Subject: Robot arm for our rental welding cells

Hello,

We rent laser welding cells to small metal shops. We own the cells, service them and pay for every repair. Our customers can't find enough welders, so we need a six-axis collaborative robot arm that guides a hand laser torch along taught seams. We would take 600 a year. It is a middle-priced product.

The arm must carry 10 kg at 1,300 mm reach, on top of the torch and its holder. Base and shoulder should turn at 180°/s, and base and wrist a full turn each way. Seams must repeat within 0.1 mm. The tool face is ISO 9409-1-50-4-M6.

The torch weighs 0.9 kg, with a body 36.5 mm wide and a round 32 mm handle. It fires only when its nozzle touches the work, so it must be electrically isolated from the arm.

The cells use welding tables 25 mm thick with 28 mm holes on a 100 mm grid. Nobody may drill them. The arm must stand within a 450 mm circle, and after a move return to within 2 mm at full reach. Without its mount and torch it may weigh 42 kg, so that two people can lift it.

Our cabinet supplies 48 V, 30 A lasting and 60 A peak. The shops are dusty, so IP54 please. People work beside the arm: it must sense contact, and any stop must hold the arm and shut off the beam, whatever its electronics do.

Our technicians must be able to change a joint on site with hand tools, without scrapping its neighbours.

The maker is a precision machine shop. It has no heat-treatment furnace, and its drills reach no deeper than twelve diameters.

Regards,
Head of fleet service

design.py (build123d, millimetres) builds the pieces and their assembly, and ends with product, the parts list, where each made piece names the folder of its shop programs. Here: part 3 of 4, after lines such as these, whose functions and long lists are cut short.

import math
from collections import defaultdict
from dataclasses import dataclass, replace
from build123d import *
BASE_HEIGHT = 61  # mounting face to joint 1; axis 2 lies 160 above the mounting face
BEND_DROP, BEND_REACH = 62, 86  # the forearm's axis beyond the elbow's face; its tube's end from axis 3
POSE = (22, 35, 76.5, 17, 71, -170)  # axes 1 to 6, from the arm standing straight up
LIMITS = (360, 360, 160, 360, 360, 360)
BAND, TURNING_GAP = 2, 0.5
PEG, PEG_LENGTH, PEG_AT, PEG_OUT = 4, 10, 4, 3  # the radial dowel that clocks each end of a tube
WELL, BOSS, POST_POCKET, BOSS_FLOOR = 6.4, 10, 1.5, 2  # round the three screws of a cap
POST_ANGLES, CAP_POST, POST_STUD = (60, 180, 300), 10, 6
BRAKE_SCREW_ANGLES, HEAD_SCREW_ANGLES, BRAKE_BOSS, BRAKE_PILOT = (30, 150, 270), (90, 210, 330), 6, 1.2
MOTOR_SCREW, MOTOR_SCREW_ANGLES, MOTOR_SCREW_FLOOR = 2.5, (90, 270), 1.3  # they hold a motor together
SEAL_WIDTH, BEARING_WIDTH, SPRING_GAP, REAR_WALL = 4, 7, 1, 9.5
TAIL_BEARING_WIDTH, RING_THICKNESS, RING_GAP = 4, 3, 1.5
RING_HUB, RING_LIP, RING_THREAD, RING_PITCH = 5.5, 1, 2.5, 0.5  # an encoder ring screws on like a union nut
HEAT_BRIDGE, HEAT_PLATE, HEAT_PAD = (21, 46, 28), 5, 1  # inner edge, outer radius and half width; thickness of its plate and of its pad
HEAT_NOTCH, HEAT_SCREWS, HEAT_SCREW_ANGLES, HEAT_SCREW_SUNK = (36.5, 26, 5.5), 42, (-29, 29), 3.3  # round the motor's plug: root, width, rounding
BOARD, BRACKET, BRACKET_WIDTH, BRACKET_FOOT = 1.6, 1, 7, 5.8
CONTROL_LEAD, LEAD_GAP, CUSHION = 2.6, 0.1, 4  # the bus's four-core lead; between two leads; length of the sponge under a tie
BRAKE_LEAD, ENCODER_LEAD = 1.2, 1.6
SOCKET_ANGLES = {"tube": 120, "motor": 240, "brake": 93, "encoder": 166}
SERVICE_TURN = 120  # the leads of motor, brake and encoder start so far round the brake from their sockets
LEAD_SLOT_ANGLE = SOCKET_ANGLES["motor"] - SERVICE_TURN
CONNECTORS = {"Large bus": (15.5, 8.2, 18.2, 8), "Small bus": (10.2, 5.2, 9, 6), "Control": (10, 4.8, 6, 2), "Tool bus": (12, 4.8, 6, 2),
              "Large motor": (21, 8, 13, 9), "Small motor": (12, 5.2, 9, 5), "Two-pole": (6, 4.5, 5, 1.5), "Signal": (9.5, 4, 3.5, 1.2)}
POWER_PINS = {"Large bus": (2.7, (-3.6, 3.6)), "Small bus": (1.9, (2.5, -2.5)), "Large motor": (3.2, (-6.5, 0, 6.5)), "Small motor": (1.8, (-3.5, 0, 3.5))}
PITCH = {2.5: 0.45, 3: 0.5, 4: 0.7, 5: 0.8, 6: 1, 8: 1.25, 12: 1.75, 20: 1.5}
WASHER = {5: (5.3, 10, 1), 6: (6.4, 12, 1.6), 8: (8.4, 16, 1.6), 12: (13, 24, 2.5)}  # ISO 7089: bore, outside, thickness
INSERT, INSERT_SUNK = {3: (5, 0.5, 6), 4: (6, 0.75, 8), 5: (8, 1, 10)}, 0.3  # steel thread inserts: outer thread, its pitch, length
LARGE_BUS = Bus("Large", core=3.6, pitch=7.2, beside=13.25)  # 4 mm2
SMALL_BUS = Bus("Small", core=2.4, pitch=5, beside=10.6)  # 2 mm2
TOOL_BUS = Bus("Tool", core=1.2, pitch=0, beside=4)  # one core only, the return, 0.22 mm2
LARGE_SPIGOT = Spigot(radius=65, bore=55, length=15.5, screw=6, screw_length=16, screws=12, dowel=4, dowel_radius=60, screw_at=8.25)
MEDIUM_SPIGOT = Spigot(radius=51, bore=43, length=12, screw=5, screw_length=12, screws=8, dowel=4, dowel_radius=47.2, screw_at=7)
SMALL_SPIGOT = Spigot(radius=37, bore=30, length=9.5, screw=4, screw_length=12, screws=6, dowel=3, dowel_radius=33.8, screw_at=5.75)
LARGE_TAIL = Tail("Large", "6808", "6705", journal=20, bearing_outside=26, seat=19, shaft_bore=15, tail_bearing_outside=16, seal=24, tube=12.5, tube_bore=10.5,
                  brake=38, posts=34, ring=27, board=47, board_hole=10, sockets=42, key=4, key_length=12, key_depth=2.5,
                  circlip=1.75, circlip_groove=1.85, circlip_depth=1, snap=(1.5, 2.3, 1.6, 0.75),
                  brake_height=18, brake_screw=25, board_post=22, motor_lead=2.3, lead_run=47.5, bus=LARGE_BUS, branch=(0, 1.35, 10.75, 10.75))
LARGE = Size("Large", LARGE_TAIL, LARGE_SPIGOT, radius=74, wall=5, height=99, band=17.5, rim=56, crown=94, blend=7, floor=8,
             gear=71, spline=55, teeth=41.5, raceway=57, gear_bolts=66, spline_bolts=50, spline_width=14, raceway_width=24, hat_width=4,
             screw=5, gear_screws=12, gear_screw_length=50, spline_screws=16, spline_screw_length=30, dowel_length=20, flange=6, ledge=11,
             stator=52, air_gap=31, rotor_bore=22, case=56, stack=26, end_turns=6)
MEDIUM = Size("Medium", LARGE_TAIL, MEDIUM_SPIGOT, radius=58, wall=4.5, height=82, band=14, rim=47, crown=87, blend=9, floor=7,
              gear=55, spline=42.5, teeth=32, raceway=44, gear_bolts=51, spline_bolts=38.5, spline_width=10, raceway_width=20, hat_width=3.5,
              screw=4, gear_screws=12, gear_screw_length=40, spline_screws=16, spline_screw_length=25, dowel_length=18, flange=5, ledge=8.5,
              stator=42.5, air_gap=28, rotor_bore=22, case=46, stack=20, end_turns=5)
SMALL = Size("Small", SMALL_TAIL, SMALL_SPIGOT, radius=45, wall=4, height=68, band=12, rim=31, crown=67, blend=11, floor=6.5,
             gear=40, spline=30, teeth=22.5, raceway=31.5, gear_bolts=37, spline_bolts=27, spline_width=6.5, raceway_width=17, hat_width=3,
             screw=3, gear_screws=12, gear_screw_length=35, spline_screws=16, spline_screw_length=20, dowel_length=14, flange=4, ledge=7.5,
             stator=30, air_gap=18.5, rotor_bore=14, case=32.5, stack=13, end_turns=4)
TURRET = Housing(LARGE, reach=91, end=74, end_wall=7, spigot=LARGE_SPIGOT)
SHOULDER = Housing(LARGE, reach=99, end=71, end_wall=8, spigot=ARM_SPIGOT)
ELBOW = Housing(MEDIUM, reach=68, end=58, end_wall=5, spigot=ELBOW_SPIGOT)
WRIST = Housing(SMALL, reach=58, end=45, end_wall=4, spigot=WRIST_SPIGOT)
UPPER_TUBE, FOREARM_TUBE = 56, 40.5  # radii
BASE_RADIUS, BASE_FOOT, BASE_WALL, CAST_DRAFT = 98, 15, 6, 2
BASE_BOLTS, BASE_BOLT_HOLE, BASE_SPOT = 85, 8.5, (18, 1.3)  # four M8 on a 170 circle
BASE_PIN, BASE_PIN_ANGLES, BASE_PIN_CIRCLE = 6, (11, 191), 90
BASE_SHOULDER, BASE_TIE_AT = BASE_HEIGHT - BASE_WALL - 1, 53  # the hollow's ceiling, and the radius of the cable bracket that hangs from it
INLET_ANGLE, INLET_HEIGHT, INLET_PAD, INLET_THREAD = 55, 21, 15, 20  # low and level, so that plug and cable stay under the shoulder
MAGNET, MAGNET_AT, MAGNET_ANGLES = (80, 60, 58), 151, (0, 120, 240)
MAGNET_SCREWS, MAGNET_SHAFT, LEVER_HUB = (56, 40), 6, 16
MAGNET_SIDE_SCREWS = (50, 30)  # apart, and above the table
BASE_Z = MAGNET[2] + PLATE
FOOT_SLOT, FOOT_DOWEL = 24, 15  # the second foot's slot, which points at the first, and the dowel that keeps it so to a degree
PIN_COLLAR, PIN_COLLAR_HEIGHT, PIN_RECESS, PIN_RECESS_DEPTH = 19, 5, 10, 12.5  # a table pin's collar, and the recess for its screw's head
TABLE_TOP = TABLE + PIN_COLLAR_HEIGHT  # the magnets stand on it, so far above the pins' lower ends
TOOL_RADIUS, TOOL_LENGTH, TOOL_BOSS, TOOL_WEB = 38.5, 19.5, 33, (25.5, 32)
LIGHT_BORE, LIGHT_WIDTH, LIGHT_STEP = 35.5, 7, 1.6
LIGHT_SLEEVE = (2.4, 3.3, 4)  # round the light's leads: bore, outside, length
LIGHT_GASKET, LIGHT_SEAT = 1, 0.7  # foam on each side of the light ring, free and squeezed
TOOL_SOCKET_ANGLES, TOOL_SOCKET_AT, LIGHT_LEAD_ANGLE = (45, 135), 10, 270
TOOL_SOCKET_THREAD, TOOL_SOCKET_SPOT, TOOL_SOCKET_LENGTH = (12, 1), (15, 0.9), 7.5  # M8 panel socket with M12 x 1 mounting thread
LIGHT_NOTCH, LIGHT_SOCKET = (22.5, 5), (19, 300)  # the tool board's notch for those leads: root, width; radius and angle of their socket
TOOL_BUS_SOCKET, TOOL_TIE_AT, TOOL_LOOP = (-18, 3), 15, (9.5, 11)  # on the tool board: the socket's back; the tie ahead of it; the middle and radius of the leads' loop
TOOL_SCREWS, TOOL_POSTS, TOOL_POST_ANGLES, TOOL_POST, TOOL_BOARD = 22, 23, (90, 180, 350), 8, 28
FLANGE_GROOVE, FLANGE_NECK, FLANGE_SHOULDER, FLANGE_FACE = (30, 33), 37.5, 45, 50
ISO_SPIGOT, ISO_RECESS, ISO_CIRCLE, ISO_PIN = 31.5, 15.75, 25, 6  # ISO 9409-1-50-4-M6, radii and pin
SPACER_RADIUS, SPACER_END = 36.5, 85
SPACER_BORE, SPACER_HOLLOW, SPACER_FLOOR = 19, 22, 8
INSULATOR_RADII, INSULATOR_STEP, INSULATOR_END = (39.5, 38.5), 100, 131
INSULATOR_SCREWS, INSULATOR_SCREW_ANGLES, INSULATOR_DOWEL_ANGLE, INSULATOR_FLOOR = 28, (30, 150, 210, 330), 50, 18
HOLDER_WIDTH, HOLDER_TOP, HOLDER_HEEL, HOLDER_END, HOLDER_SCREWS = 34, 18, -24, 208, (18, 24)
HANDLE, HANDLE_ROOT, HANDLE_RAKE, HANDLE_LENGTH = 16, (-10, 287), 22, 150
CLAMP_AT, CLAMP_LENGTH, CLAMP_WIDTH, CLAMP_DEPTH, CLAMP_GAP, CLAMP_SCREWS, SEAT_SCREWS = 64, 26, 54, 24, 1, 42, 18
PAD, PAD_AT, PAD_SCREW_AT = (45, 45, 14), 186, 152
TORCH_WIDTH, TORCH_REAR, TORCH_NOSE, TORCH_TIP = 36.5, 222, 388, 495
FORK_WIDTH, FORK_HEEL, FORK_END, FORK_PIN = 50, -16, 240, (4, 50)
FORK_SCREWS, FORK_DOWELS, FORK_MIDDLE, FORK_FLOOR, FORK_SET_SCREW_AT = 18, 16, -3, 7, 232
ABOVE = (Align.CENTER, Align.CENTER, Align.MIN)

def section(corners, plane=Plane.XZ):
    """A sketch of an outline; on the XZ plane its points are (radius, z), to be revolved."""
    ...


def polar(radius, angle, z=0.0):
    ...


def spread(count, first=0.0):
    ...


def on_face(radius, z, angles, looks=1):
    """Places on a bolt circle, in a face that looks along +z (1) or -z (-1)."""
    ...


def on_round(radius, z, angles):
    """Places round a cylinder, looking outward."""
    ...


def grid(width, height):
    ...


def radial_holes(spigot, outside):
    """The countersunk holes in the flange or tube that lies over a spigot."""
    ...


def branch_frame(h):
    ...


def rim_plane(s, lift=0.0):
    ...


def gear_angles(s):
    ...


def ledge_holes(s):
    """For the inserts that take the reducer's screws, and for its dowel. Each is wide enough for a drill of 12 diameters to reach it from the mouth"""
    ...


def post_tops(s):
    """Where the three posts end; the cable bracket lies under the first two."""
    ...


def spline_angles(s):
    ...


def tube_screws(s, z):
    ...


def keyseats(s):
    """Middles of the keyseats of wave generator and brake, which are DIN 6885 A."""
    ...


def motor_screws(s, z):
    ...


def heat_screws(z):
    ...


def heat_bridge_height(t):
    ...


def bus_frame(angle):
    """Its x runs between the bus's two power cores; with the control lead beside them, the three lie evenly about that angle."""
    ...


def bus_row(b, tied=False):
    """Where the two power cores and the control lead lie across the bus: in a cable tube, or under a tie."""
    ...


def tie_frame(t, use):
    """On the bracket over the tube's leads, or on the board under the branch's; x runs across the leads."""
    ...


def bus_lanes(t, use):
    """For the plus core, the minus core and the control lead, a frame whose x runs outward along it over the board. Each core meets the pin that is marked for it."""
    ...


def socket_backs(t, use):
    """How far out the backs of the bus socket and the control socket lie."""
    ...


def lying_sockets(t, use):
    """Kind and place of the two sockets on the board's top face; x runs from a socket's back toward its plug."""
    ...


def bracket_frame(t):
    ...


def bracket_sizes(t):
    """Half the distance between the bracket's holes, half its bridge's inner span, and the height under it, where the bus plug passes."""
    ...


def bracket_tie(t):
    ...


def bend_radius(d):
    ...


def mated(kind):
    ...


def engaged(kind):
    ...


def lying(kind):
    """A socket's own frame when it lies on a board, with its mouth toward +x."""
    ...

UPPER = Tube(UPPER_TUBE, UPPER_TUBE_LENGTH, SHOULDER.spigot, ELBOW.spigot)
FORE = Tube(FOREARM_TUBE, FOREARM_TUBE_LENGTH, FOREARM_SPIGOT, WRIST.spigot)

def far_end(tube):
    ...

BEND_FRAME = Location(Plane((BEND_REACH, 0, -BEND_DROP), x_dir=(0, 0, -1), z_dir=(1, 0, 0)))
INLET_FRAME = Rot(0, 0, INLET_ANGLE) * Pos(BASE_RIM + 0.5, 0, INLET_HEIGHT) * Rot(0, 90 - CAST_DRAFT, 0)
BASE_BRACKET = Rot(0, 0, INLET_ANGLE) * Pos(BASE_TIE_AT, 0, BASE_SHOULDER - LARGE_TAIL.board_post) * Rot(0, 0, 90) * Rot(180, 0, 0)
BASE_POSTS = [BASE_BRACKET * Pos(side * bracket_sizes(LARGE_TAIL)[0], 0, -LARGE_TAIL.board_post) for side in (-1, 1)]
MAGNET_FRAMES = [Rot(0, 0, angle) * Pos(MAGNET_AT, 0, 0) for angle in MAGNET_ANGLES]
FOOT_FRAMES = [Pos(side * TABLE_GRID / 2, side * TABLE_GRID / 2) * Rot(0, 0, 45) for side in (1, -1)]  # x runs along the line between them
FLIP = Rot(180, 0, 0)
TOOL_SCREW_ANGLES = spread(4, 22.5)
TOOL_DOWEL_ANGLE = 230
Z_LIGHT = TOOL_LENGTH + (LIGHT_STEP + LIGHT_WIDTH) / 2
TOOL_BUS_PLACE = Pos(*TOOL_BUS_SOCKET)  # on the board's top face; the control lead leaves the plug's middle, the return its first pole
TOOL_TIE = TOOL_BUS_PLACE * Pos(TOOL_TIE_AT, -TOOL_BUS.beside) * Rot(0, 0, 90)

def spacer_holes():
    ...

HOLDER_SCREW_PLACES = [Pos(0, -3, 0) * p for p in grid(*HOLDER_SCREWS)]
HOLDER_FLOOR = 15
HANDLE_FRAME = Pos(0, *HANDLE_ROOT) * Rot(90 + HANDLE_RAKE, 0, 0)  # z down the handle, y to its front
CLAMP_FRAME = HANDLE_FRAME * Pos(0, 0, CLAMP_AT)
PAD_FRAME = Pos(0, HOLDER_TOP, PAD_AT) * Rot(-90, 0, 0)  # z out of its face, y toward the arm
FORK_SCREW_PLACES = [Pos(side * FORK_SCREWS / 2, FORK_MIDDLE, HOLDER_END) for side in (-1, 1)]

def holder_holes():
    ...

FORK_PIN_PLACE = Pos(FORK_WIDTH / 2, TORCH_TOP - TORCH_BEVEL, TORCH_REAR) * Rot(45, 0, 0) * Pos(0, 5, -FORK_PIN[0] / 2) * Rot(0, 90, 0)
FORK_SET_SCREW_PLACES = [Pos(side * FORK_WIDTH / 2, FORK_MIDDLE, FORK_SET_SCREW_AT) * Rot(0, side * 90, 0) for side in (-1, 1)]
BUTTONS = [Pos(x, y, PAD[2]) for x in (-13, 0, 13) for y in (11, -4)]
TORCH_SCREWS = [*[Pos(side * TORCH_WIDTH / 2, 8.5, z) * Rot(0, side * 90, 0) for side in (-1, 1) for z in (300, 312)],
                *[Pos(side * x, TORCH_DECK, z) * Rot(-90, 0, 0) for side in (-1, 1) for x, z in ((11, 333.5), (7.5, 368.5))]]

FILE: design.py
def make_nozzle_tube():
    with BuildPart() as tube:
        revolve(section([(3, TORCH_NOSE + 20), (5, TORCH_NOSE + 20), (5, 426), (6.5, 426), (6.5, 438), (5, 438), (5, 465), (3, 465)]), Axis.Z)
    return tube.part


def make_nozzle():
    with BuildPart() as nozzle:
        revolve(section([(3, 465), (5.5, 465), (5.5, 478), (2.2, TORCH_TIP), (1.2, TORCH_TIP)]), Axis.Z)
    return nozzle.part


def make_wire_guide():
    with BuildPart() as guide:
        with Locations((0, -6.5, 432)):
            Box(8, 14, 10, align=(Align.CENTER, Align.MAX, Align.CENTER))
        with Locations(Plane((0, -21, 405), z_dir=(0, 14, 80))):
            Cone(3, 1.5, 80, align=ABOVE)
    return guide.part


def make_screw_head():
    with BuildPart() as head:
        Cylinder(3, 2.5, align=ABOVE)
        fillet(head.edges().sort_by(Axis.Z)[-1], 1.5)
    return head.part


# ================================================================ where the links stand
def turned(angle):
    return Rot(0, 0, angle)


TABLE_FRAME = Pos(0, 0, TABLE_TOP)
BASE_FRAME = TABLE_FRAME * Pos(0, 0, BASE_Z)
OUTPUT_1 = BASE_FRAME * Pos(0, 0, BASE_HEIGHT)
HOUSING_1 = OUTPUT_1 * turned(180 + POSE[0])
OUTPUT_2 = HOUSING_1 * branch_frame(TURRET)
HOUSING_2 = OUTPUT_2 * turned(-POSE[1])
UPPER_FRAME = HOUSING_2 * branch_frame(SHOULDER)

HOUSING_3 = UPPER_FRAME * far_end(UPPER) * branch_frame(ELBOW).inverse()
OUTPUT_3 = HOUSING_3 * turned(180 - POSE[2])
FOREARM_FRAME = OUTPUT_3 * BEND_FRAME
HOUSING_4 = FOREARM_FRAME * far_end(FORE) * branch_frame(WRIST).inverse()
OUTPUT_4 = HOUSING_4 * turned(POSE[3])
HOUSING_5 = OUTPUT_4 * branch_frame(WRIST).inverse()
OUTPUT_5 = HOUSING_5 * turned(-POSE[4])
HOUSING_6 = OUTPUT_5 * branch_frame(WRIST).inverse()
OUTPUT_6 = HOUSING_6 * turned(POSE[5])
TOOL_FRAME = OUTPUT_6 * FLIP

# ================================================================ the parts list, filled as the arm is put together
PLACES, BODIES, JOINS, ORDER, CABLES, JOINTS, COUPLES, DRIVES = defaultdict(list), defaultdict(list), [], [], [], [], [], []
UP, DOWN, OUT, ROUND = (0, 0, 1), (0, 0, -1), (1, 0, 0), (0, 1, 0)


def point(frame, *at):
    return [round(v, 3) for v in (frame * Pos(*at)).position]


def way(frame, direction):
    return [round(v, 6) for v in (frame * Pos(*direction)).position - frame.position]


def fit(piece, place, body, *joins):
    """Enters one copy, with its joins as (other copy, kind), and gives its name."""
    PLACES[piece].append(place)
    copy = f"{piece}-{len(PLACES[piece])}"
    BODIES[body].append(copy)
    JOINS.extend([copy, other, kind] for other, kind in joins)
    return copy


def put(copies, frame=None, direction=UP, travel=0):
    step = {"put": copies if isinstance(copies, list) else [copies]}
    return {**step, "from": way(frame, direction), "travel": travel} if frame else step


def group(name, steps, frame, direction, travel):
    """Built aside, then brought in."""
    return [{"group": name, "steps": steps}, put("@" + name, frame, direction, travel)]


def screws(d, length, places, body, travel):
    """Every screw and post of the arm goes in with medium thread locker; those of the caps, which it would craze, have a nylon patch."""
    return put([fit(f"Screw M{d}x{length}", place, body) for place in places], places[0], UP, travel)


def screws_on_washers(d, length, places, body, travel):
    return [put([fit(f"Washer M{d}", place, body) for place in places], places[0], UP, travel), screws(d, length, [place * Pos(0, 0, WASHER[d][2]) for place in places], body, travel)]


def radial_screws(spigot, outside, frame, body, length=0):
    length = length or spigot.screw_length
    places = [frame * p for p in radial_holes(spigot, outside).places]
    return [put(fit(f"Countersunk screw M{spigot.screw}x{length}", place, body), place, UP, length + 5) for place in places]


def stretched_on(piece, place, body, over):
    return {"put": [fit(piece, place, body, (over, "press"))], "in_place": "opened"}  # it grips by its own stretch


def sprung_in(piece, place, body):
    return {"put": [fit(piece, place, body)], "in_place": "opened"}  # a ring for a bore is squeezed shut instead


def along(body, frame, angle, stations):
    """Points of a cable in the plane through z at that angle: (radius, z, heading from +z toward the outside)."""
    plane = frame * turned(angle)
    return [[body, point(plane, r, 0, z), way(plane, (math.sin(math.radians(h)), 0, math.cos(math.radians(h))))] for r, z, h in stations]


def abreast(b, body, frame, angle, stations, tied=False):
    """The same for the three leads of the bus, side by side."""
    return [along(body, frame * bus_frame(angle) * Pos(0, y), 0, stations) for y in bus_row(b, tied)]


def around(body, frame, stations):
    """Points of a cable about z: (radius, angle, z, heading as outward, anticlockwise and up)."""
    return [[body, point(frame * turned(a), r, 0, z), way(frame * turned(a), tuple(Vector(heading).normalized()))] for r, a, z, heading in stations]


def quarter(start, radius, heading, turn):
    """Stations of a bend that begins at (radius, z) with that heading, and turns it by 90 degrees (1) or by -90 (-1)."""
    sides = [polar(turn * radius, -heading - turn * a) for a in (0, 45, 90)]
    return [(start[0] + sides[0].X - side.X, start[1] + sides[0].Y - side.Y, heading + turn * a) for side, a in zip(sides, (0, 45, 90))]


def backward(leads):
    return [[[body, at, [-v for v in direction]] for body, at, direction in reversed(points)] for points in leads]


def cable(d, finish, *runs):
    CABLES.append({"d": d, "finish": finish, "through": [p for run in runs for p in run]})


def harness(b, *runs):
    """One section, from plugs to plugs: two loose, fine-stranded power cores and the control lead."""
    for d, colour, *lead in zip((b.core, b.core, CONTROL_LEAD), ("red", "black", "grey"), *runs):
        cable(d, colour + " plastic", *lead)


def plugged(kind, place, board, body, drawn_back=0):
    """A socket on its board with its plug in it, and their two steps. If the socket lies, its plug comes down from above, so far drawn back."""
    place = place * lying(kind) if drawn_back else place
    socket = fit(f"{kind} {'lying ' * bool(drawn_back)}socket", place, body, (board, "solder"))
    plug = fit(f"{kind} plug", place * Pos(0, 0, CONNECTORS[kind][2]), body, (socket, "press"))  # held by its contacts or its latch, and pulled by hand
    if drawn_back:
        return [put(socket, place, (0, 1, 0), 20), {"put": [plug], "path": [way(place, (0, 0, drawn_back)), way(place, (0, 40, 0))]}]
    return [put(socket, place, UP, 20), put(plug, place, UP, 12)]


def tied_on(b, frame, board, body):
    """The sponge and the tie that hold the bus down on a board."""
    return [put(fit(f"{b.name} cable grip", frame, body, (board, "glue")), frame, UP, 30), {"put": [fit(f"{b.name} cable tie", frame, body, (board, "tie"))], "in_place": "tied"}]


def tied_under(t, frame, bracket, body):
    """The same under the bridge of a bracket at that frame."""
    b, tie = t.bus, frame * bracket_tie(t)
    return [put(fit(f"{b.name} cable grip", tie * Pos(0, 0, bracket_sizes(t)[2]) * FLIP, body, (bracket, "glue")), tie, (0, 1, 0), 10),
            {"put": [fit(f"{b.name} cable tie", tie * Pos(0, 0, 2 * b.plug_axis) * FLIP, body, (bracket, "tie"))], "in_place": "tied"}]


def spigot_dowel(spigot, frame, link, body):
    length = 2 * spigot.dowel + 4
    place = frame * Pos(spigot.dowel_radius, 0, spigot.length - spigot.dowel - 2)
    return put(fit(f"Dowel {spigot.dowel}x{length}", place, body, (link, "press")), frame, UP, 15)


def spigot_peg(spigot, frame, link, body):
    place = frame * on_round(spigot.radius + PEG_OUT - PEG_LENGTH, PEG_AT, [180])[0]
    return put(fit(f"Dowel {PEG}x{PEG_LENGTH}", place, body, (link, "press")), place, UP, 15)


def tube_leads(s, at, body):
    """The three leads from their plugs, under the bracket, into the cable tube."""
    t, b, z_top, leads = s.tail, s.tail.bus, s.z_board + BOARD, []
    for k, (kind, d) in enumerate(((b.kind, b.core), (b.kind, b.core), ("Control", CONTROL_LEAD))):
        plug, z_tie, radius = (socket_backs(t, "tube")[k // 2] - mated(kind), z_top + CONNECTORS[kind][1] / 2, -90), z_top + b.plug_axis, bend_radius(d)
        leads.append(along(body, at * bus_lanes(t, "tube")[k], 0, [plug, (t.posts / 2 + 1, z_tie, -90), *quarter((radius, z_tie), radius, -90, -1)]))
    return leads


def branch_leads(s, at, body):
    """The three leads from their plugs, under the tie, down past the motor and out through the branch."""
    t, b, z_top, leads = s.tail, LARGE_BUS, s.z_board + BOARD, []
    x_bend, widest = t.branch_tie + 1, bend_radius(b.core)
    x_dive = (bus_lanes(t, "branch")[1] * Pos(x_bend + widest, 0)).position.X
    x_down = max(x_dive, s.case + 3)
    past_case = [(x_down, s.z_brake + 4, 180)] if x_down > x_dive else []
    low = abreast(b, body, at, 0, [*past_case, *quarter((x_down, s.height + widest), widest, 180, -1)])
    for k, (kind, d) in enumerate(((b.kind, b.core), (b.kind, b.core), ("Control", CONTROL_LEAD))):
        plug = (socket_backs(t, "branch")[k // 2] + mated(kind), z_top + CONNECTORS[kind][1] / 2, 90)
        leads.append(along(body, at * bus_lanes(t, "branch")[k], 0, [plug, *quarter((x_bend, z_top + b.plug_axis), bend_radius(d), 90, 1)]) + low[k])
    return leads


def arc_angle(length, radius):
    return math.degrees(length / radius)


def service_lead(t, at, body, use, start, radius, heights, pin, z_plug, reach):
    """From its start on round the brake, and up into its plug; it begins to rise at reach before its pin."""
    first, last = start[-1][1], SOCKET_ANGLES[use] + arc_angle(pin - reach, radius)
    run = [(radius, first + (last - first) * k / len(heights), z, ROUND) for k, z in enumerate(heights, 1)]
    return around(body, at, [*start, *run]) + along(body, at * turned(SOCKET_ANGLES[use]) * Pos(0, pin), 0, [(t.sockets, z_plug, 0)])


def service_leads(s, at, body):
    """The leads of motor, brake and encoder lie a third of a turn round the brake. That lets the board be held 50 clear of its posts,
    and turned back, while their plugs go on or come off; it winds them up again as it is turned home and lowered."""
    t, step, bend = s.tail, s.tail.motor_lead + LEAD_GAP, bend_radius(s.tail.motor_lead) + 1
    mouth, z_mouth, z_plug = (t.sockets + t.lead_run) / 2 - 1, s.z_brake + BRAKE_PILOT, s.z_board - mated(t.motor)
    for k, (pin, colour) in enumerate(zip(POWER_PINS[t.motor][1], ("brown", "black", "grey"))):
        aside, z_run = (1 - k) * step, z_mouth + (k + 0.6) * step
        start = [(s.lead, LEAD_SLOT_ANGLE + arc_angle(aside, s.lead), s.z_lead, (mouth - s.lead, 0, z_mouth - s.z_lead)),
                 (mouth, LEAD_SLOT_ANGLE + arc_angle(aside, mouth), z_mouth, (0.4, 0.1, 1)),
                 (t.lead_run, LEAD_SLOT_ANGLE + arc_angle(bend + 2 * step, t.lead_run), z_run + bend, ROUND)]
        cable(t.motor_lead, colour + " plastic", service_lead(t, at, body, "motor", start, t.lead_run, (z_run + bend / 3, z_run), pin, z_plug, z_plug - z_run + k))
    for side, colour in ((-1, "red"), (1, "black")):
        z, first, radius = s.z_brake_end - 1.5 - 0.7 * side, SOCKET_ANGLES["brake"] - SERVICE_TURN, t.brake + 0.8
        start = [(t.brake, first, z, (1, 1.5, 0)), (radius, first + 10, z, ROUND)]
        cable(BRAKE_LEAD, colour + " plastic", service_lead(t, at, body, "brake", start, radius, (z, z, z), side, s.z_board - mated("Two-pole"), 12))
    z, first, radius = s.z_head + BOARD / 2, SOCKET_ANGLES["encoder"] - SERVICE_TURN, t.brake + 1
    start = [(t.brake - 0.5, first, z, (1, 1.2, 0)), (radius, first + 12, z, ROUND)]
    cable(ENCODER_LEAD, "grey plastic", service_lead(t, at, body, "encoder", start, radius, (z, z - 2, z - 3), 0, s.z_board - mated("Signal"), 9))


@dataclass
class Joint:
    """What the rest of the arm needs of a finished joint."""
    housing: str
    flange: str
    steps: list
    cap_steps: list  # once the harness is threaded: its plugs and ties, then the cap
    tube_run: list  # the bus, from the board out through the cable tube
    branch_run: list  # the bus, from the board out through the branch


def build_joint(number, name, h, housing_piece, at, output, held, driven, rated, peak, speed, ratio, bus_angle=180):
    """at: the housing's frame, on the body held; output: the output flange's, on the body driven; bus_angle: how the bus lies where it leaves that flange, if all three leads do."""
    s, t, size, tail, rotor = h.size, h.size.tail, h.size.name, h.size.tail.name, name + " rotor"
    dowel, short = s.spigot.dowel, 2 * s.spigot.dowel + 4

    def level(z, frame=at):
        return frame * Pos(0, 0, z)

    # motor shaft
    shaft = fit(f"{size} motor shaft", at, rotor)
    magnets = fit(f"{size} rotor", at, rotor, (shaft, "glue"))
    bearings = [[fit(f"Bearing {t.bearing} inner ring", level(z), rotor, (shaft, "press")), fit(f"Bearing {t.bearing} outer ring", level(z), held)] for z in (s.z_front_bearing, s.z_wall)]
    z_tail = s.z_shaft_end - TAIL_BEARING_WIDTH
    tail_bearing = [fit(f"Bearing {t.tail_bearing} inner ring", level(z_tail), driven), fit(f"Bearing {t.tail_bearing} outer ring", level(z_tail), rotor, (shaft, "press"))]
    keys = [fit(f"{tail} key", at * Pos(t.seat - t.key_depth, 0, z), rotor, (shaft, "press")) for z in keyseats(s)]
    front = fit(f"{size} front flange", at, held)
    front_steps = [put(front), put(bearings[0], at, UP, 15), sprung_in(f"{tail} bore ring", level(s.z_collar), held),
                   put(fit(f"Dowel {s.dowel}x{s.dowel_length}", at * Pos(s.gear_bolts, 0, s.z_dowel), held, (front, "press")), at, UP, 20)]
    shaft_steps = [put(shaft), put(magnets, at, UP, 70), put(bearings[1], at, UP, 45), put(tail_bearing, at, UP, 12), put(keys[1], at, OUT, 10),
                   *group(f"{name} front flange", front_steps, at, DOWN, 65), sprung_in(f"{tail} shaft ring", level(s.z_front_bearing), rotor),
                   put(fit(f"{tail} motor seal", level(s.z_front_seal + SEAL_WIDTH) * FLIP, held, (front, "press")), at, DOWN, 50), put(keys[0], at, OUT, 70)]

    # motor
    case = fit(f"{size} motor case", at, held, (front, "press"))
    stator = fit(f"{size} stator", at, held, (case, "glue"))
    spring = fit(f"{tail} wave spring", level(s.z_wall + BEARING_WIDTH), held)
    motor_steps = [put(case), put(stator, at, DOWN, 50), put(spring, at, DOWN, 60), *group(f"{name} shaft", shaft_steps, at, DOWN, 90),
                   screws(MOTOR_SCREW, 5, [at * p for p in motor_screws(s, s.z_case + MOTOR_SCREW_FLOOR)], held, 60)]

    # reducer
    hat, outer = fit(f"{size} flexspline", at, held), fit(f"{size} output bearing outer ring", at, held)
    spline, inner = fit(f"{size} circular spline", output, driven), fit(f"{size} output bearing inner ring", output, driven)
    cam = fit(f"{size} wave generator", at, rotor)
    o_rings = [fit(f"{size} front O-ring", level(s.z_gear + 0.4), driven), fit(f"{size} rear O-ring", level(s.z_front - 0.4), held)]
    reducer_steps = [put([hat, outer, spline, inner, cam]), put(o_rings[0], at, DOWN, 5), put(o_rings[1], at, UP, 5)]

    flange = fit(f"{size} output flange", output, driven)
    tube = fit(f"{size} cable tube", output, driven)
    flange_steps = [put(flange), put(fit(f"{tail} output seal", level(s.z_shaft + 0.5), driven, (flange, "press")), at, UP, 12),
                    put(fit(f"Dowel {dowel}x{short}", output * Pos(-s.spline_bolts, 0, s.z_floor + 0.5), driven, (flange, "press")), at, UP, 12)]

    # drive board; it takes the plugs of motor, brake and encoder while it is held clear, and comes down with them
    board, face = fit(f"{tail} drive board", level(s.z_board), held), level(s.z_board + BOARD)
    board_steps, bus_steps = [put(board)], []
    for use, kind in (("motor", t.motor), ("brake", "Two-pole"), ("encoder", "Signal")):
        board_steps += plugged(kind, level(s.z_board) * turned(SOCKET_ANGLES[use]) * Pos(t.sockets, 0, 0) * FLIP * turned(90), board, held)
    housing, bracket = fit(housing_piece, at, held), fit(f"{tail} cable bracket", face * bracket_frame(t), held)
    for use in ("tube", "branch"):
        for kind, place in lying_sockets(t, use):
            past_bracket = socket_backs(t, use)[0] - CONNECTORS[kind][2] - (t.posts - BRACKET_WIDTH) / 2 if use == "tube" and kind != "Control" else 0
            socket_step, plug_step = plugged(kind, face * place, board, held, engaged(kind) + 0.3 + past_bracket)
            board_steps.append(socket_step)
            bus_steps.append(plug_step)
    bus_steps += [*tied_under(t, face * bracket_frame(t), bracket, held), *tied_on(LARGE_BUS, face * tie_frame(t, "branch"), board, held)]

    heat_steps = []
    if t is LARGE_TAIL:
        sink, height = level(s.z_brake + BRAKE_PILOT) * turned(SOCKET_ANGLES["motor"]), heat_bridge_height(t)
        bridge = fit("Heat bridge", sink, held)
        heat_steps = [put(bridge, at, UP, 60), screws(3, 40, [at * p for p in heat_screws(s.z_board - HEAT_PAD - HEAT_SCREW_SUNK)], held, 60),
                      put(fit("Heat pad", level(height, sink), held, (bridge, "glue")), at, UP, 30)]

    posts = [at * Pos(polar(t.posts, a)) * turned(a + 30) for a in POST_ANGLES]
    steps = [
        put(housing),
        put([fit(f"Thread insert M{s.screw}", at * p * Pos(0, 0, -INSERT_SUNK), held) for p in ledge_holes(s)[0].places], at, DOWN, 85),
        *group(f"{name} motor", motor_steps, at, DOWN, 160),
        *group(f"{name} reducer", reducer_steps, at, DOWN, 70),
        sprung_in(f"{tail} circlip", level(s.z_cam), rotor),
        screws(s.screw, s.gear_screw_length, [at * p for p in on_face(s.gear_bolts, s.z_raceway, gear_angles(s), -1)], held, 85),
        put(fit(f"{size} wiper", level(s.z_wiper), held, (housing, "press")), at, DOWN, 30),
        *group(f"{name} output", flange_steps, at, DOWN, 40),
        screws(s.screw, s.spline_screw_length, [output * p for p in on_face(s.spline_bolts, s.z_floor, spline_angles(s), -1)], driven, 50),
        put(tube, at, DOWN, 165),  # its screws are tightened once its journal is in the tail bearing
        screws(3, 8, [output * p for p in tube_screws(s, s.z_tube)], driven, 25),
        put(fit(f"{tail} grommet", level(s.z_tube) * FLIP, driven, (tube, "press")), at, DOWN, 25),
        put([fit(f"{size} brake", level(s.z_brake), held), fit(f"{size} brake disc", level(s.z_brake), rotor)], at, UP, 70),
        screws(3, t.brake_screw, [at * p for p in on_face(t.posts, s.z_brake_end, BRAKE_SCREW_ANGLES)], held, 70),
        put(fit(f"{tail} motor encoder ring", level(s.z_shaft_end), rotor), at, UP, 45),
        put(fit(f"{tail} read head", level(s.z_head), held), at, UP, 45),
        screws(3, 6, [at * p for p in on_face(t.posts, s.z_head + BOARD, HEAD_SCREW_ANGLES)], held, 45),
        put([fit(f"Post M3x{t.board_post}", level(s.z_brake_end, p), held) for p in posts], at, UP, 50),
        put(fit(f"{tail} output encoder ring", level(s.z_tube_end), driven), at, UP, 45),
        put(fit(f"{tail} grommet", level(s.z_tube_end + RING_LIP), driven, (tube, "press")), at, UP, 45),
        *heat_steps,
        *group(f"{name} board", board_steps, at, UP, 45),
        put(bracket, at, UP, 30),
        put([fit(f"Post M3x{CAP_POST}", level(top.Z - CAP_POST, p), held) for p, top in zip(posts, post_tops(s))], at, UP, 30)]

    cap = fit(f"{size} cap", at, held)
    gasket = fit(f"{size} cap gasket", at * rim_plane(s).location, held, (cap, "glue"))
    cap_steps = [*bus_steps, *group(f"{name} cap", [put(cap), put(gasket, at, DOWN, 10)], at, UP, 75),
                 screws(3, 8, [at * Pos(top + (0, 0, BOSS_FLOOR)) for top in post_tops(s)], held, 30)]

    service_leads(s, at, held)
    branch_run = branch_leads(s, at, held)
    tube_run = tube_leads(s, at, held)
    if bus_angle is not None:
        tube_run = [lead + end for lead, end in zip(tube_run, abreast(t.bus, driven, output, bus_angle, [(0, s.z_tube, 180)]))]

    carried = number <= 2  # the first two housings ride on their own outputs
    on, moves = (driven, held) if carried else (held, driven)
    axis, pose, limit = way(at, UP if number in (1, 4, 6) else DOWN), POSE[number - 1], LIMITS[number - 1]
    # No stops: the controller keeps the range, and keeps the arm off itself and its table.
    JOINTS.append({"name": name, "type": "hinge", "on": on, "moves": moves, "at": point(at, 0, 0, s.z_raceway + s.raceway_width / 2), "axis": axis, "range": [-limit - pose, limit - pose]})
    JOINTS.append({"name": rotor, "type": "hinge", "on": held, "moves": rotor, "at": point(at, 0, 0, s.z_stack), "axis": axis})
    COUPLES.append({"follows": rotor, "drive": name, "ratio": -ratio if carried else ratio, "between": [cam, spline], "unit": True})
    DRIVES.append({"joint": name, "by": [stator, magnets], "rated": rated, "peak": peak, "speed": speed, "brake": True})
    return Joint(housing, flange, steps, cap_steps, tube_run, branch_run)


def close_joint(joint, s, output, body):
    """Screws an output flange to the spigot in it, and covers the screws."""
    return [*radial_screws(s.spigot, s.radius - BAND, output, body), stretched_on(f"{s.name} band", output, body, joint.flange)]


def build_arm():
    # mounting plate and base
    plate_frame, levers = TABLE_FRAME * Pos(0, 0, MAGNET[2]), [BASE_FRAME * frame * Pos(0, 0, 1) for frame in MAGNET_FRAMES]
    switches = [f"magnet switch {k + 1}" for k in range(len(MAGNET_FRAMES))]
    on_table, feet = [[TABLE_FRAME * frame for frame in frames] for frames in (MAGNET_FRAMES, FOOT_FRAMES)]
    magnets = [[fit("Magnet", frame, "base"), fit("Magnet shaft", frame, switch)] for frame, switch in zip(on_table, switches)]
    plate, base = fit("Mounting plate", plate_frame, "base"), fit("Base", BASE_FRAME, "base")
    apart, height = MAGNET_SIDE_SCREWS
    heads = [fit("Magnet screw", frame * turned(a) * Pos(x, MAGNET[1] / 2, height) * Rot(-90, 0, 0), "base") for frame in on_table for a in spread(2) for x in (-apart / 2, apart / 2)]
    slotted = fit("Slotted table foot", feet[1], "base")
    foot_steps = [put(slotted), put(fit("Dowel 4x12", feet[1] * Pos(FOOT_DOWEL, 0, MAGNET[2] - 6), "base", (slotted, "press")), plate_frame, UP, 15)]
    plate_steps = [put(plate), put(fit("Table foot", feet[0], "base"), plate_frame, DOWN, 15), *group("slotted foot", foot_steps, plate_frame, DOWN, 15),
                   *screws_on_washers(12, 30, [BASE_FRAME * frame for frame in FOOT_FRAMES], "base", 35)]
    hanger, posts = fit("Large cable bracket", BASE_FRAME * BASE_BRACKET, "base"), [BASE_FRAME * p for p in BASE_POSTS]
    base_steps = [put(base), put(fit("Arm socket", BASE_FRAME * INLET_FRAME, "base"), INLET_FRAME, UP, 15), spigot_dowel(LARGE_SPIGOT, OUTPUT_1, base, "base"),
                  put([fit(f"Post M3x{LARGE_TAIL.board_post}", p, "base") for p in posts], BASE_FRAME, DOWN, 12), put(hanger, BASE_FRAME, DOWN, 35),
                  screws(3, 6, [p * Pos(0, 0, LARGE_TAIL.board_post + BRACKET) for p in posts], "base", 40),
                  *tied_under(LARGE_TAIL, BASE_FRAME * BASE_BRACKET, hanger, "base")]
    ORDER.extend([
        put([*[copy for pair in magnets for copy in pair], *heads]), *group("plate", plate_steps, plate_frame, UP, 90),
        put([fit("Table pin", feet[0], "base"), fit("Flatted table pin", feet[1], "base")], plate_frame, DOWN, 15),
        screws(12, 45, [frame * Pos(0, 0, PIN_RECESS_DEPTH) * FLIP for frame in FOOT_FRAMES], "base", 60),
        screws(8, 20, [BASE_FRAME * frame * p for frame in MAGNET_FRAMES for p in grid(*MAGNET_SCREWS)], "base", 25),
        put([fit("Dowel 6x16", plate_frame * Pos(polar(BASE_PIN_CIRCLE, a)), "base", (plate, "press")) for a in BASE_PIN_ANGLES], plate_frame, UP, 15),
        *group("base", base_steps, BASE_FRAME, UP, 30),
        *screws_on_washers(8, 25, [BASE_FRAME * p for p in on_face(BASE_BOLTS, BASE_FOOT - BASE_SPOT[1], spread(4))], "base", 90)])
    for lever, switch in zip(levers, switches):
        ORDER.extend([put(fit("Magnet lever", lever, switch), BASE_FRAME, UP, 20), screws(5, 12, [lever * Pos(0, 0, LEVER_HUB)], switch, 20)])

    # Ratings at the joint: the lesser of motor x ratio x 0.75 and the reducer's limits. Each brake slips before its reducer ratchets.
    one = build_joint(1, "base", TURRET, "Base joint housing", HOUSING_1, OUTPUT_1, "turret", "base", 281, 459, 180, 121, INLET_ANGLE)
    two = build_joint(2, "shoulder", SHOULDER, "Shoulder housing", HOUSING_2, OUTPUT_2, "upper arm", "turret", 281, 459, 180, 121)
    three = build_joint(3, "elbow", ELBOW, "Elbow housing", HOUSING_3, OUTPUT_3, "upper arm", "forearm", 140, 204, 225, 101, 0)
    four = build_joint(4, "wrist 1", WRIST, "Wrist housing", HOUSING_4, OUTPUT_4, "forearm", "wrist link 1", 49, 70, 225, 101)
    five = build_joint(5, "wrist 2", WRIST, "Wrist housing", HOUSING_5, OUTPUT_5, "wrist link 1", "wrist link 2", 49, 70, 225, 101)
    six = build_joint(6, "wrist 3", WRIST, "Wrist housing", HOUSING_6, OUTPUT_6, "wrist link 2", "tool", 49, 70, 225, 101, None)
    for lever, switch, pair in zip(levers, switches, magnets):
        JOINTS.append({"name": switch, "type": "hinge", "on": "base", "moves": switch, "at": point(lever, 0, 0, 0), "axis": UP, "range": [0, 180], "holds_by": pair})
    one.steps.append(spigot_dowel(LARGE_SPIGOT, OUTPUT_2, one.housing, "turret"))
    two.steps.append(spigot_peg(UPPER.lower, UPPER_FRAME, two.housing, "upper arm"))
    three.steps.append(spigot_peg(UPPER.upper, UPPER_FRAME * far_end(UPPER), three.housing, "upper arm"))
    four.steps.append(spigot_peg(FORE.upper, FOREARM_FRAME * far_end(FORE), four.housing, "forearm"))
    five.steps.append(spigot_dowel(SMALL_SPIGOT, OUTPUT_4, five.housing, "wrist link 1"))
    six.steps.append(spigot_dowel(SMALL_SPIGOT, OUTPUT_5, six.housing, "wrist link 2"))

    upper, bend = fit("Upper tube", UPPER_FRAME, "upper arm"), fit("Elbow bend", OUTPUT_3, "forearm")
    fore = fit("Forearm tube", FOREARM_FRAME, "forearm")
    bend_steps = [put(bend), spigot_dowel(MEDIUM_SPIGOT, OUTPUT_3, bend, "forearm"), spigot_peg(FORE.lower, FOREARM_FRAME, bend, "forearm")]
    upper_end, forearm_end = UPPER_FRAME * far_end(UPPER), FOREARM_FRAME * far_end(FORE)
    ORDER.extend([
        *group("joint 1", one.steps, OUTPUT_1, UP, 40), *close_joint(one, LARGE, OUTPUT_1, "base"),
        *group("joint 2", two.steps, OUTPUT_2, UP, 40), *close_joint(two, LARGE, OUTPUT_2, "turret"),
        put(upper, UPPER_FRAME, UP, 30), *radial_screws(UPPER.lower, UPPER_TUBE, UPPER_FRAME, "upper arm"),
        put(fit("Flare", UPPER_FRAME, "upper arm", (upper, "press")), UPPER_FRAME, UP, UPPER.length + 10),
        *group("joint 3", three.steps, UPPER_FRAME, UP, 30), *radial_screws(UPPER.upper, UPPER_TUBE, upper_end, "upper arm"),
        stretched_on("Medium band", upper_end, "upper arm", upper),
        *group("bend", bend_steps, OUTPUT_3, DOWN, 30), *close_joint(three, MEDIUM, OUTPUT_3, "forearm"),
        put(fore, FOREARM_FRAME, UP, 30), *radial_screws(FORE.lower, FOREARM_TUBE, FOREARM_FRAME, "forearm"),
        put(fit("Elbow collar", FOREARM_FRAME, "forearm", (fore, "press")), FOREARM_FRAME, UP, FORE.length + 10),
        *group("joint 4", four.steps, FOREARM_FRAME, UP, 30), *radial_screws(FORE.upper, FOREARM_TUBE, forearm_end, "forearm", FORE.lower.screw_length),
        stretched_on("Wrist collar", forearm_end, "forearm", fore),
        *group("joint 5", five.steps, OUTPUT_4, DOWN, 30), *close_joint(four, SMALL, OUTPUT_4, "wrist link 1"),
        *group("joint 6", six.steps, OUTPUT_5, DOWN, 30), *close_joint(five, SMALL, OUTPUT_5, "wrist link 2")])
    build_tool_end(six)
    for joint in (one, two, three, four, five, six):
        ORDER.extend(joint.cap_steps)
    build_torch()

    # The harness; the tool end has its seventh section. Every section is tied at both ends, and nothing grips it in a tube: from tie to tie the loose leads
    # wind round each other, and at a full turn their bends keep a radius of 25 diameters. The first is crimped and tied before the base goes on its plate.
    rise, z_tie = 2 * bend_radius(LARGE_BUS.core), BASE_BRACKET.position.Z - LARGE_BUS.plug_axis
    tie = abreast(LARGE_BUS, "base", BASE_FRAME, INLET_ANGLE, [(BASE_TIE_AT + side * CUSHION / 2, z_tie, -90) for side in (1, -1)], tied=True)
    upward = abreast(LARGE_BUS, "base", BASE_FRAME, INLET_ANGLE, quarter((rise, z_tie), rise, -90, 1))
    harness(LARGE_BUS, abreast(LARGE_BUS, "base", BASE_FRAME * INLET_FRAME, 0, [(0, -9, 180)]), tie, upward, backward(one.tube_run))
    harness(LARGE_BUS, one.branch_run, backward(two.tube_run))
    harness(LARGE_BUS, two.branch_run, abreast(LARGE_BUS, "upper arm", UPPER_FRAME, 90, [(0, UPPER.length / 2, 0)]), backward(three.branch_run))
    harness(LARGE_BUS, three.tube_run, abreast(LARGE_BUS, "forearm", OUTPUT_3, 0, quarter((0, -20), BEND_DROP - 20, 180, -1)), backward(four.branch_run))
    harness(SMALL_BUS, four.tube_run, backward(five.branch_run))
    harness(SMALL_BUS, five.tube_run, backward(six.branch_run))


TOOL_BOARD_Z = TOOL_WEB[0] - TOOL_POST
TOOL_BOARD_FRAME = Pos(0, 0, TOOL_BOARD_Z) * FLIP
PIGTAIL_AT = 19


def tool_harness(six, top):
    """The control lead and one thin return; no power core goes to the tool. They are plugged and tied on the tool board first, and drawn up through joint 6
    as the tool end goes on. Between the tie and the tube they lie in a loop, which gives what a full turn takes up."""
    (x, y), (middle, widest), z_tie, bend = TOOL_BUS_SOCKET, TOOL_LOOP, TOOL_BUS.plug_axis, bend_radius(CONTROL_LEAD)
    z_loop, centre = TOOL_BOARD_Z - BOARD + SMALL.z_tube - 1 - bend, top * Pos(middle, y - widest)
    for d, colour, radius, run in ((TOOL_BUS.core, "black", widest - TOOL_BUS.beside, six.tube_run[1]), (CONTROL_LEAD, "grey", widest, six.tube_run[2])):
        tied = along("tool", centre * Pos(0, radius), 0, [(x - middle + at, z_tie, 90) for at in (mated(TOOL_BUS.kind), TOOL_TIE_AT + CUSHION / 2)])
        loop = around("tool", centre, [(radius, 90, z_tie + 1.5, (0, -1, 0.25)), *[(radius, a, z_loop, (0, -1, 0)) for a in range(0, -180, -45)]])
        upward = along("tool", centre * Pos(-radius, 0), 90, quarter((0, z_loop), bend, 90, -1))
        cable(d, colour + " plastic", tied, loop, upward, backward([run])[0])


def light_leads(at):
    """The light strip's two leads. Their crimped contacts pass the sleeve and snap into the plug; they reach out of the body's mouth while the board goes in."""
    (socket, socket_angle), bend, z_plug = LIGHT_SOCKET, bend_radius(1), TOOL_BOARD_Z - BOARD - mated("Two-pole")
    sleeve_end, z_loop = TOOL_BOSS - LIGHT_SLEEVE[2] - 0.5, z_plug - bend - 1.5
    outer, inner = sleeve_end - bend, sleeve_end - 3.3 * bend
    for side, colour in ((-0.55, "red"), (0.55, "black")):
        through = along("tool", at * turned(LIGHT_LEAD_ANGLE) * Pos(0, side, 0), 0, [(TOOL_BOSS, Z_LIGHT, -90), *quarter((sleeve_end, Z_LIGHT), bend, -90, -1), (outer, z_plug + 1, 180)])
        loop = [(outer, -15, (0, -1, 0)), (outer, -36, (0, -1, 0)), ((outer + inner) / 2, -48, (-1, 0, 0)), (inner, -33, (0, 1, 0)), (inner + 1.5, 12, (0.3, 1, 0))]
        cable(1, colour + " plastic", through, around("tool", at, [(r, LIGHT_LEAD_ANGLE + a, z_loop - side, heading) for r, a, heading in loop]),
              along("tool", at * turned(socket_angle) * Pos(0, -side, 0), 0, [(socket, z_plug, 0)]))

def build_tool_end(six):
    at, top = TOOL_FRAME, TOOL_FRAME * TOOL_BOARD_FRAME * Pos(0, 0, BOARD)
    body, flange, board = fit("Tool body", at, "tool"), fit("Tool flange", at, "tool"), fit("Tool board", at * TOOL_BOARD_FRAME, "tool")
    light_socket, light_plug = plugged("Two-pole", top * turned(-LIGHT_SOCKET[1]) * Pos(LIGHT_SOCKET[0], 0) * turned(90), board, "tool")
    board_steps = [put(board), light_socket, *plugged(TOOL_BUS.kind, top * TOOL_BUS_PLACE, board, "tool", engaged(TOOL_BUS.kind) + 0.3), *tied_on(TOOL_BUS, top * TOOL_TIE, board, "tool")]
    tool_harness(six, top)
    light_leads(at)
    sockets = [at * p for p in on_round(TOOL_RADIUS - TOOL_SOCKET_SPOT[1], TOOL_SOCKET_AT, TOOL_SOCKET_ANGLES)]
    for angle in TOOL_SOCKET_ANGLES:
        place = at * turned(angle) * Location(Plane((PIGTAIL_AT - 4, 0, TOOL_BOARD_Z - BOARD - 2), x_dir=(0, -1, 0), z_dir=OUT))
        socket = fit("Signal socket", place, "tool", (board, "solder"))
        board_steps += [put(socket, at, DOWN, 20), put(fit("Signal plug", place * Pos(0, 0, CONNECTORS["Signal"][2]), "tool", (socket, "press")), place, UP, 12)]  # a push fit
        cable(1.6, "grey plastic", along("tool", at, angle, [(PIGTAIL_AT - 4 + mated("Signal"), TOOL_BOARD_Z - BOARD - 2, 90), (TOOL_RADIUS - TOOL_SOCKET_SPOT[1] - TOOL_SOCKET_LENGTH, TOOL_SOCKET_AT, 90)]))
    sleeve = at * on_round(TOOL_BOSS - 0.1, Z_LIGHT, [LIGHT_LEAD_ANGLE])[0]
    posts = [at * p for p in on_face(TOOL_POSTS, TOOL_WEB[0], TOOL_POST_ANGLES, -1)]
    steps = [
        put(body), put(fit("Lead sleeve", sleeve, "tool", (body, "press")), sleeve, UP, 8), {"put": [fit("Light strip", at, "tool", (body, "glue"))], "in_place": "wound"},
        put(fit("Light ring gasket", at * Pos(0, 0, TOOL_LENGTH), "tool"), at, UP, 20), put(fit("Light ring", at, "tool"), at, UP, 20),
        put(fit("Light ring gasket", at * Pos(0, 0, TOOL_LENGTH + LIGHT_WIDTH - LIGHT_GASKET), "tool"), at, UP, 20),
        *group("tool flange", [put(flange), put(fit("Dowel 3x10", at * Pos(polar(TOOL_SCREWS, TOOL_DOWEL_ANGLE, TOOL_WEB[1] - 5)), "tool", (flange, "press")), at, DOWN, 12)], at, UP, 15),
        screws(5, 16, [at * p for p in on_face(TOOL_SCREWS, TOOL_WEB[0], TOOL_SCREW_ANGLES, -1)], "tool", 55),
        put([fit(f"Post M3x{TOOL_POST}", p, "tool") for p in posts], at, DOWN, 45),
        *group("tool board", board_steps, at, DOWN, 35),
        screws(3, 6, [p * Pos(0, 0, TOOL_POST + BOARD) for p in posts], "tool", 35), light_plug,
        *[put(fit("Tool socket", place, "tool"), place, UP, 12) for place in sockets],
        spigot_dowel(SMALL_SPIGOT, OUTPUT_6, body, "tool")]
    ORDER.extend([*group("tool end", steps, at, UP, 30), *close_joint(six, SMALL, OUTPUT_6, "tool")])
    # each tool plug is held by its knurled nut
    ORDER.extend(put(fit("Tool plug", place * Pos(0, 0, 2), "tool", (f"Tool socket-{k + 1}", "press")), place, UP, 12) for k, place in enumerate(sockets))


def smooth(body, frame, points):
    """Points of a free cable, each heading from its predecessor to its successor unless a heading is given."""
    run = []
    for k, p in enumerate(points):
        heading = Vector(p[3:]) if len(p) > 3 else Vector(points[min(k + 1, len(points) - 1)][:3]) - Vector(points[max(k - 1, 0)][:3])
        run.append([body, point(frame, *p[:3]), way(frame, tuple(heading.normalized()))])
    return run


def build_torch():
    at, clamp = TOOL_FRAME, TOOL_FRAME * CLAMP_FRAME
    spacer, holder, pad = fit("Tool spacer", at, "tool"), fit("Torch holder", at, "tool"), fit("Button pad", at * PAD_FRAME, "tool")
    rear = [at * Pos(0, 0, INSULATOR_END - HOLDER_FLOOR) * p * FLIP for p in HOLDER_SCREW_PLACES]
    pad_parts = [pad, fit("Pad face", at * PAD_FRAME, "tool"), *[fit("Pad button", at * PAD_FRAME * p, "tool") for p in BUTTONS]]
    torch = fit("Torch", at, "tool")
    torch_parts = [torch, fit("Nozzle tube", at, "tool"), fit("Nozzle", at, "tool"), fit("Wire guide", at, "tool"), *[fit("Torch screw", at * p, "tool") for p in TORCH_SCREWS]]

    def dowels(places, into):
        """Half of each is pressed into a face; its place looks out of that face."""
        return put([fit("Dowel 4x12", at * place * Pos(0, 0, -6), "tool", (into, "press")) for place in places], at * places[0], UP, 15)

    spacer_steps = [put(spacer), put(fit("Dowel 6x12", at * Pos(polar(ISO_CIRCLE, 45, FLANGE_FACE - 5)), "tool", (spacer, "press")), at, DOWN, 15), dowels(spacer_holes()[2].places, spacer)]
    holder_steps = [put(holder), *[dowels(holes.places, holder) for holes in holder_holes()[-3:]], put(fit("Insulator", at, "tool"), at, DOWN, 15), *screws_on_washers(5, 25, rear, "tool", 65)]
    fork, set_screws = fit("Torch fork", at, "tool"), [at * p * Pos(0, 0, 6 - (FORK_WIDTH - TORCH_WIDTH) / 2) for p in FORK_SET_SCREW_PLACES]
    pin = at * FORK_PIN_PLACE * Pos(0, 0, -(FORK_WIDTH + FORK_PIN[1]) / 2)
    fork_steps = [put(fork), put(fit("Dowel {}x{}".format(*FORK_PIN), pin, "tool", (fork, "press")), pin, UP, FORK_WIDTH)]
    ORDER.extend([
        *group("spacer", spacer_steps, at, UP, 15),
        screws(6, 16, [at * p for p in on_face(ISO_CIRCLE, FLANGE_FACE + SPACER_FLOOR, spread(4))], "tool", 50),
        *group("holder", holder_steps, at, UP, 15),
        *screws_on_washers(6, 30, [at * p for p in on_face(INSULATOR_SCREWS, SPACER_END + INSULATOR_FLOOR, INSULATOR_SCREW_ANGLES)], "tool", 170),
        put(pad_parts, at * PAD_FRAME, UP, 25), screws(6, 12, [at * PAD_FRAME * Pos(0, PAD_AT - PAD_SCREW_AT, 3)], "tool", 30),
        *group("fork", fork_steps, at, UP, 60), screws(5, 16, [at * p * Pos(0, 0, FORK_FLOOR) for p in FORK_SCREW_PLACES], "tool", 45),
        put(fit("Clamp seat", clamp, "tool"), clamp, (0, 1, 0), 20),
        screws(5, 14, [clamp * Pos(x, 3 - CLAMP_DEPTH, 0) * Rot(-90, 0, 0) for x in (-SEAT_SCREWS / 2, SEAT_SCREWS / 2)], "tool", 40),
        put(torch_parts, clamp, (0, 1, 0), 40), put(fit("Clamp cap", clamp, "tool", (torch, "clamp")), clamp, (0, 1, 0), 30),
        screws(5, 20, [clamp * Pos(x, 10, 0) * Rot(-90, 0, 0) for x in (-CLAMP_SCREWS / 2, CLAMP_SCREWS / 2)], "tool", 35),
        *[put(fit("Set screw M5x6", place, "tool"), place, UP, 10) for place in set_screws]])

    pad_plug, torch_plug = [(*polar(TOOL_RADIUS + 15.3, angle, TOOL_SOCKET_AT + 30), *UP) for angle in TOOL_SOCKET_ANGLES]
    cable(4.5, "black rubber", smooth("tool", at, [pad_plug, *PAD_LEAD]))
    cable(4.5, "black rubber", smooth("tool", at, [torch_plug, *TORCH_LEAD]))
    cable(5, "black rubber", smooth("tool", at, WIRE_CONDUIT))
    butt = (*(HANDLE_FRAME * Pos(0, 0, HANDLE_LENGTH)).position, *way(HANDLE_FRAME, UP))
    sleeve = smooth("tool", at, [butt, *SLEEVE])
    cable(44, "black fabric", sleeve)
    cable(30, "black fabric", sleeve[-1:], smooth("base", TABLE_FRAME, HANGING_SLEEVE))


PAD_LEAD = [(46, 30, 58), (69, 5, 76), (90, -15, 96), (97, -22, 128), (80, -8, 158), (50, 18, 171), (PAD[0] / 2, HOLDER_TOP + 6, 172, -1, 0, 0)]
TORCH_LEAD = [(-44, 35, 68), (-50, 15, 100), (-44, -18, 135), (-38, -55, 180), (-34, -90, 225), (-HANDLE, -100, 251, 1, 0, 0)]
WIRE_CONDUIT = [(0, -21, 405, 0, -14, -80), (0, -42, 352), (0, -84, 302), (0, -130, 268), (0, -165, 242)]
SLEEVE = [(-25, -329, 226), (-95, -385, 275), (-205, -365, 332), (-315, -271, 336), (-435, -165, 337)]
HANGING_SLEEVE = [(-148, -410, 471), (-227, -394, 575), (-306, -376, 700), (-380, -359, 823)]


def waypoint(seconds, *angles, steady=False):
    return {"move": {drive["joint"]: angle for drive, angle in zip(DRIVES, angles)}, "seconds": seconds, "steady": steady}


def copies(piece, shape):
    return [place * shape for place in PLACES[piece]]


def tapped(patterns):
    return [{"male": False, "d": holes.d, "pitch": holes.pitch, "from": point(p, 0, 0, 0), "to": point(p, 0, 0, -holes.depth)} for holes in patterns if holes.kind == "tap" for p in holes.places]


def stud(d, length, pitch=0):
    return {"male": True, "d": d, "pitch": pitch or PITCH[d], "from": [0, 0, 0], "to": [0, 0, -length]}


def made(piece, material, finish, **more):
    return {piece: {"folder": piece.lower().replace(" ", "_"), "material": material, "finish": finish, **more}}


def bought(piece, name, material, finish, grams, **more):
    return {piece: {"bought": name, "material": material, "finish": finish, "grams": grams, **more}}
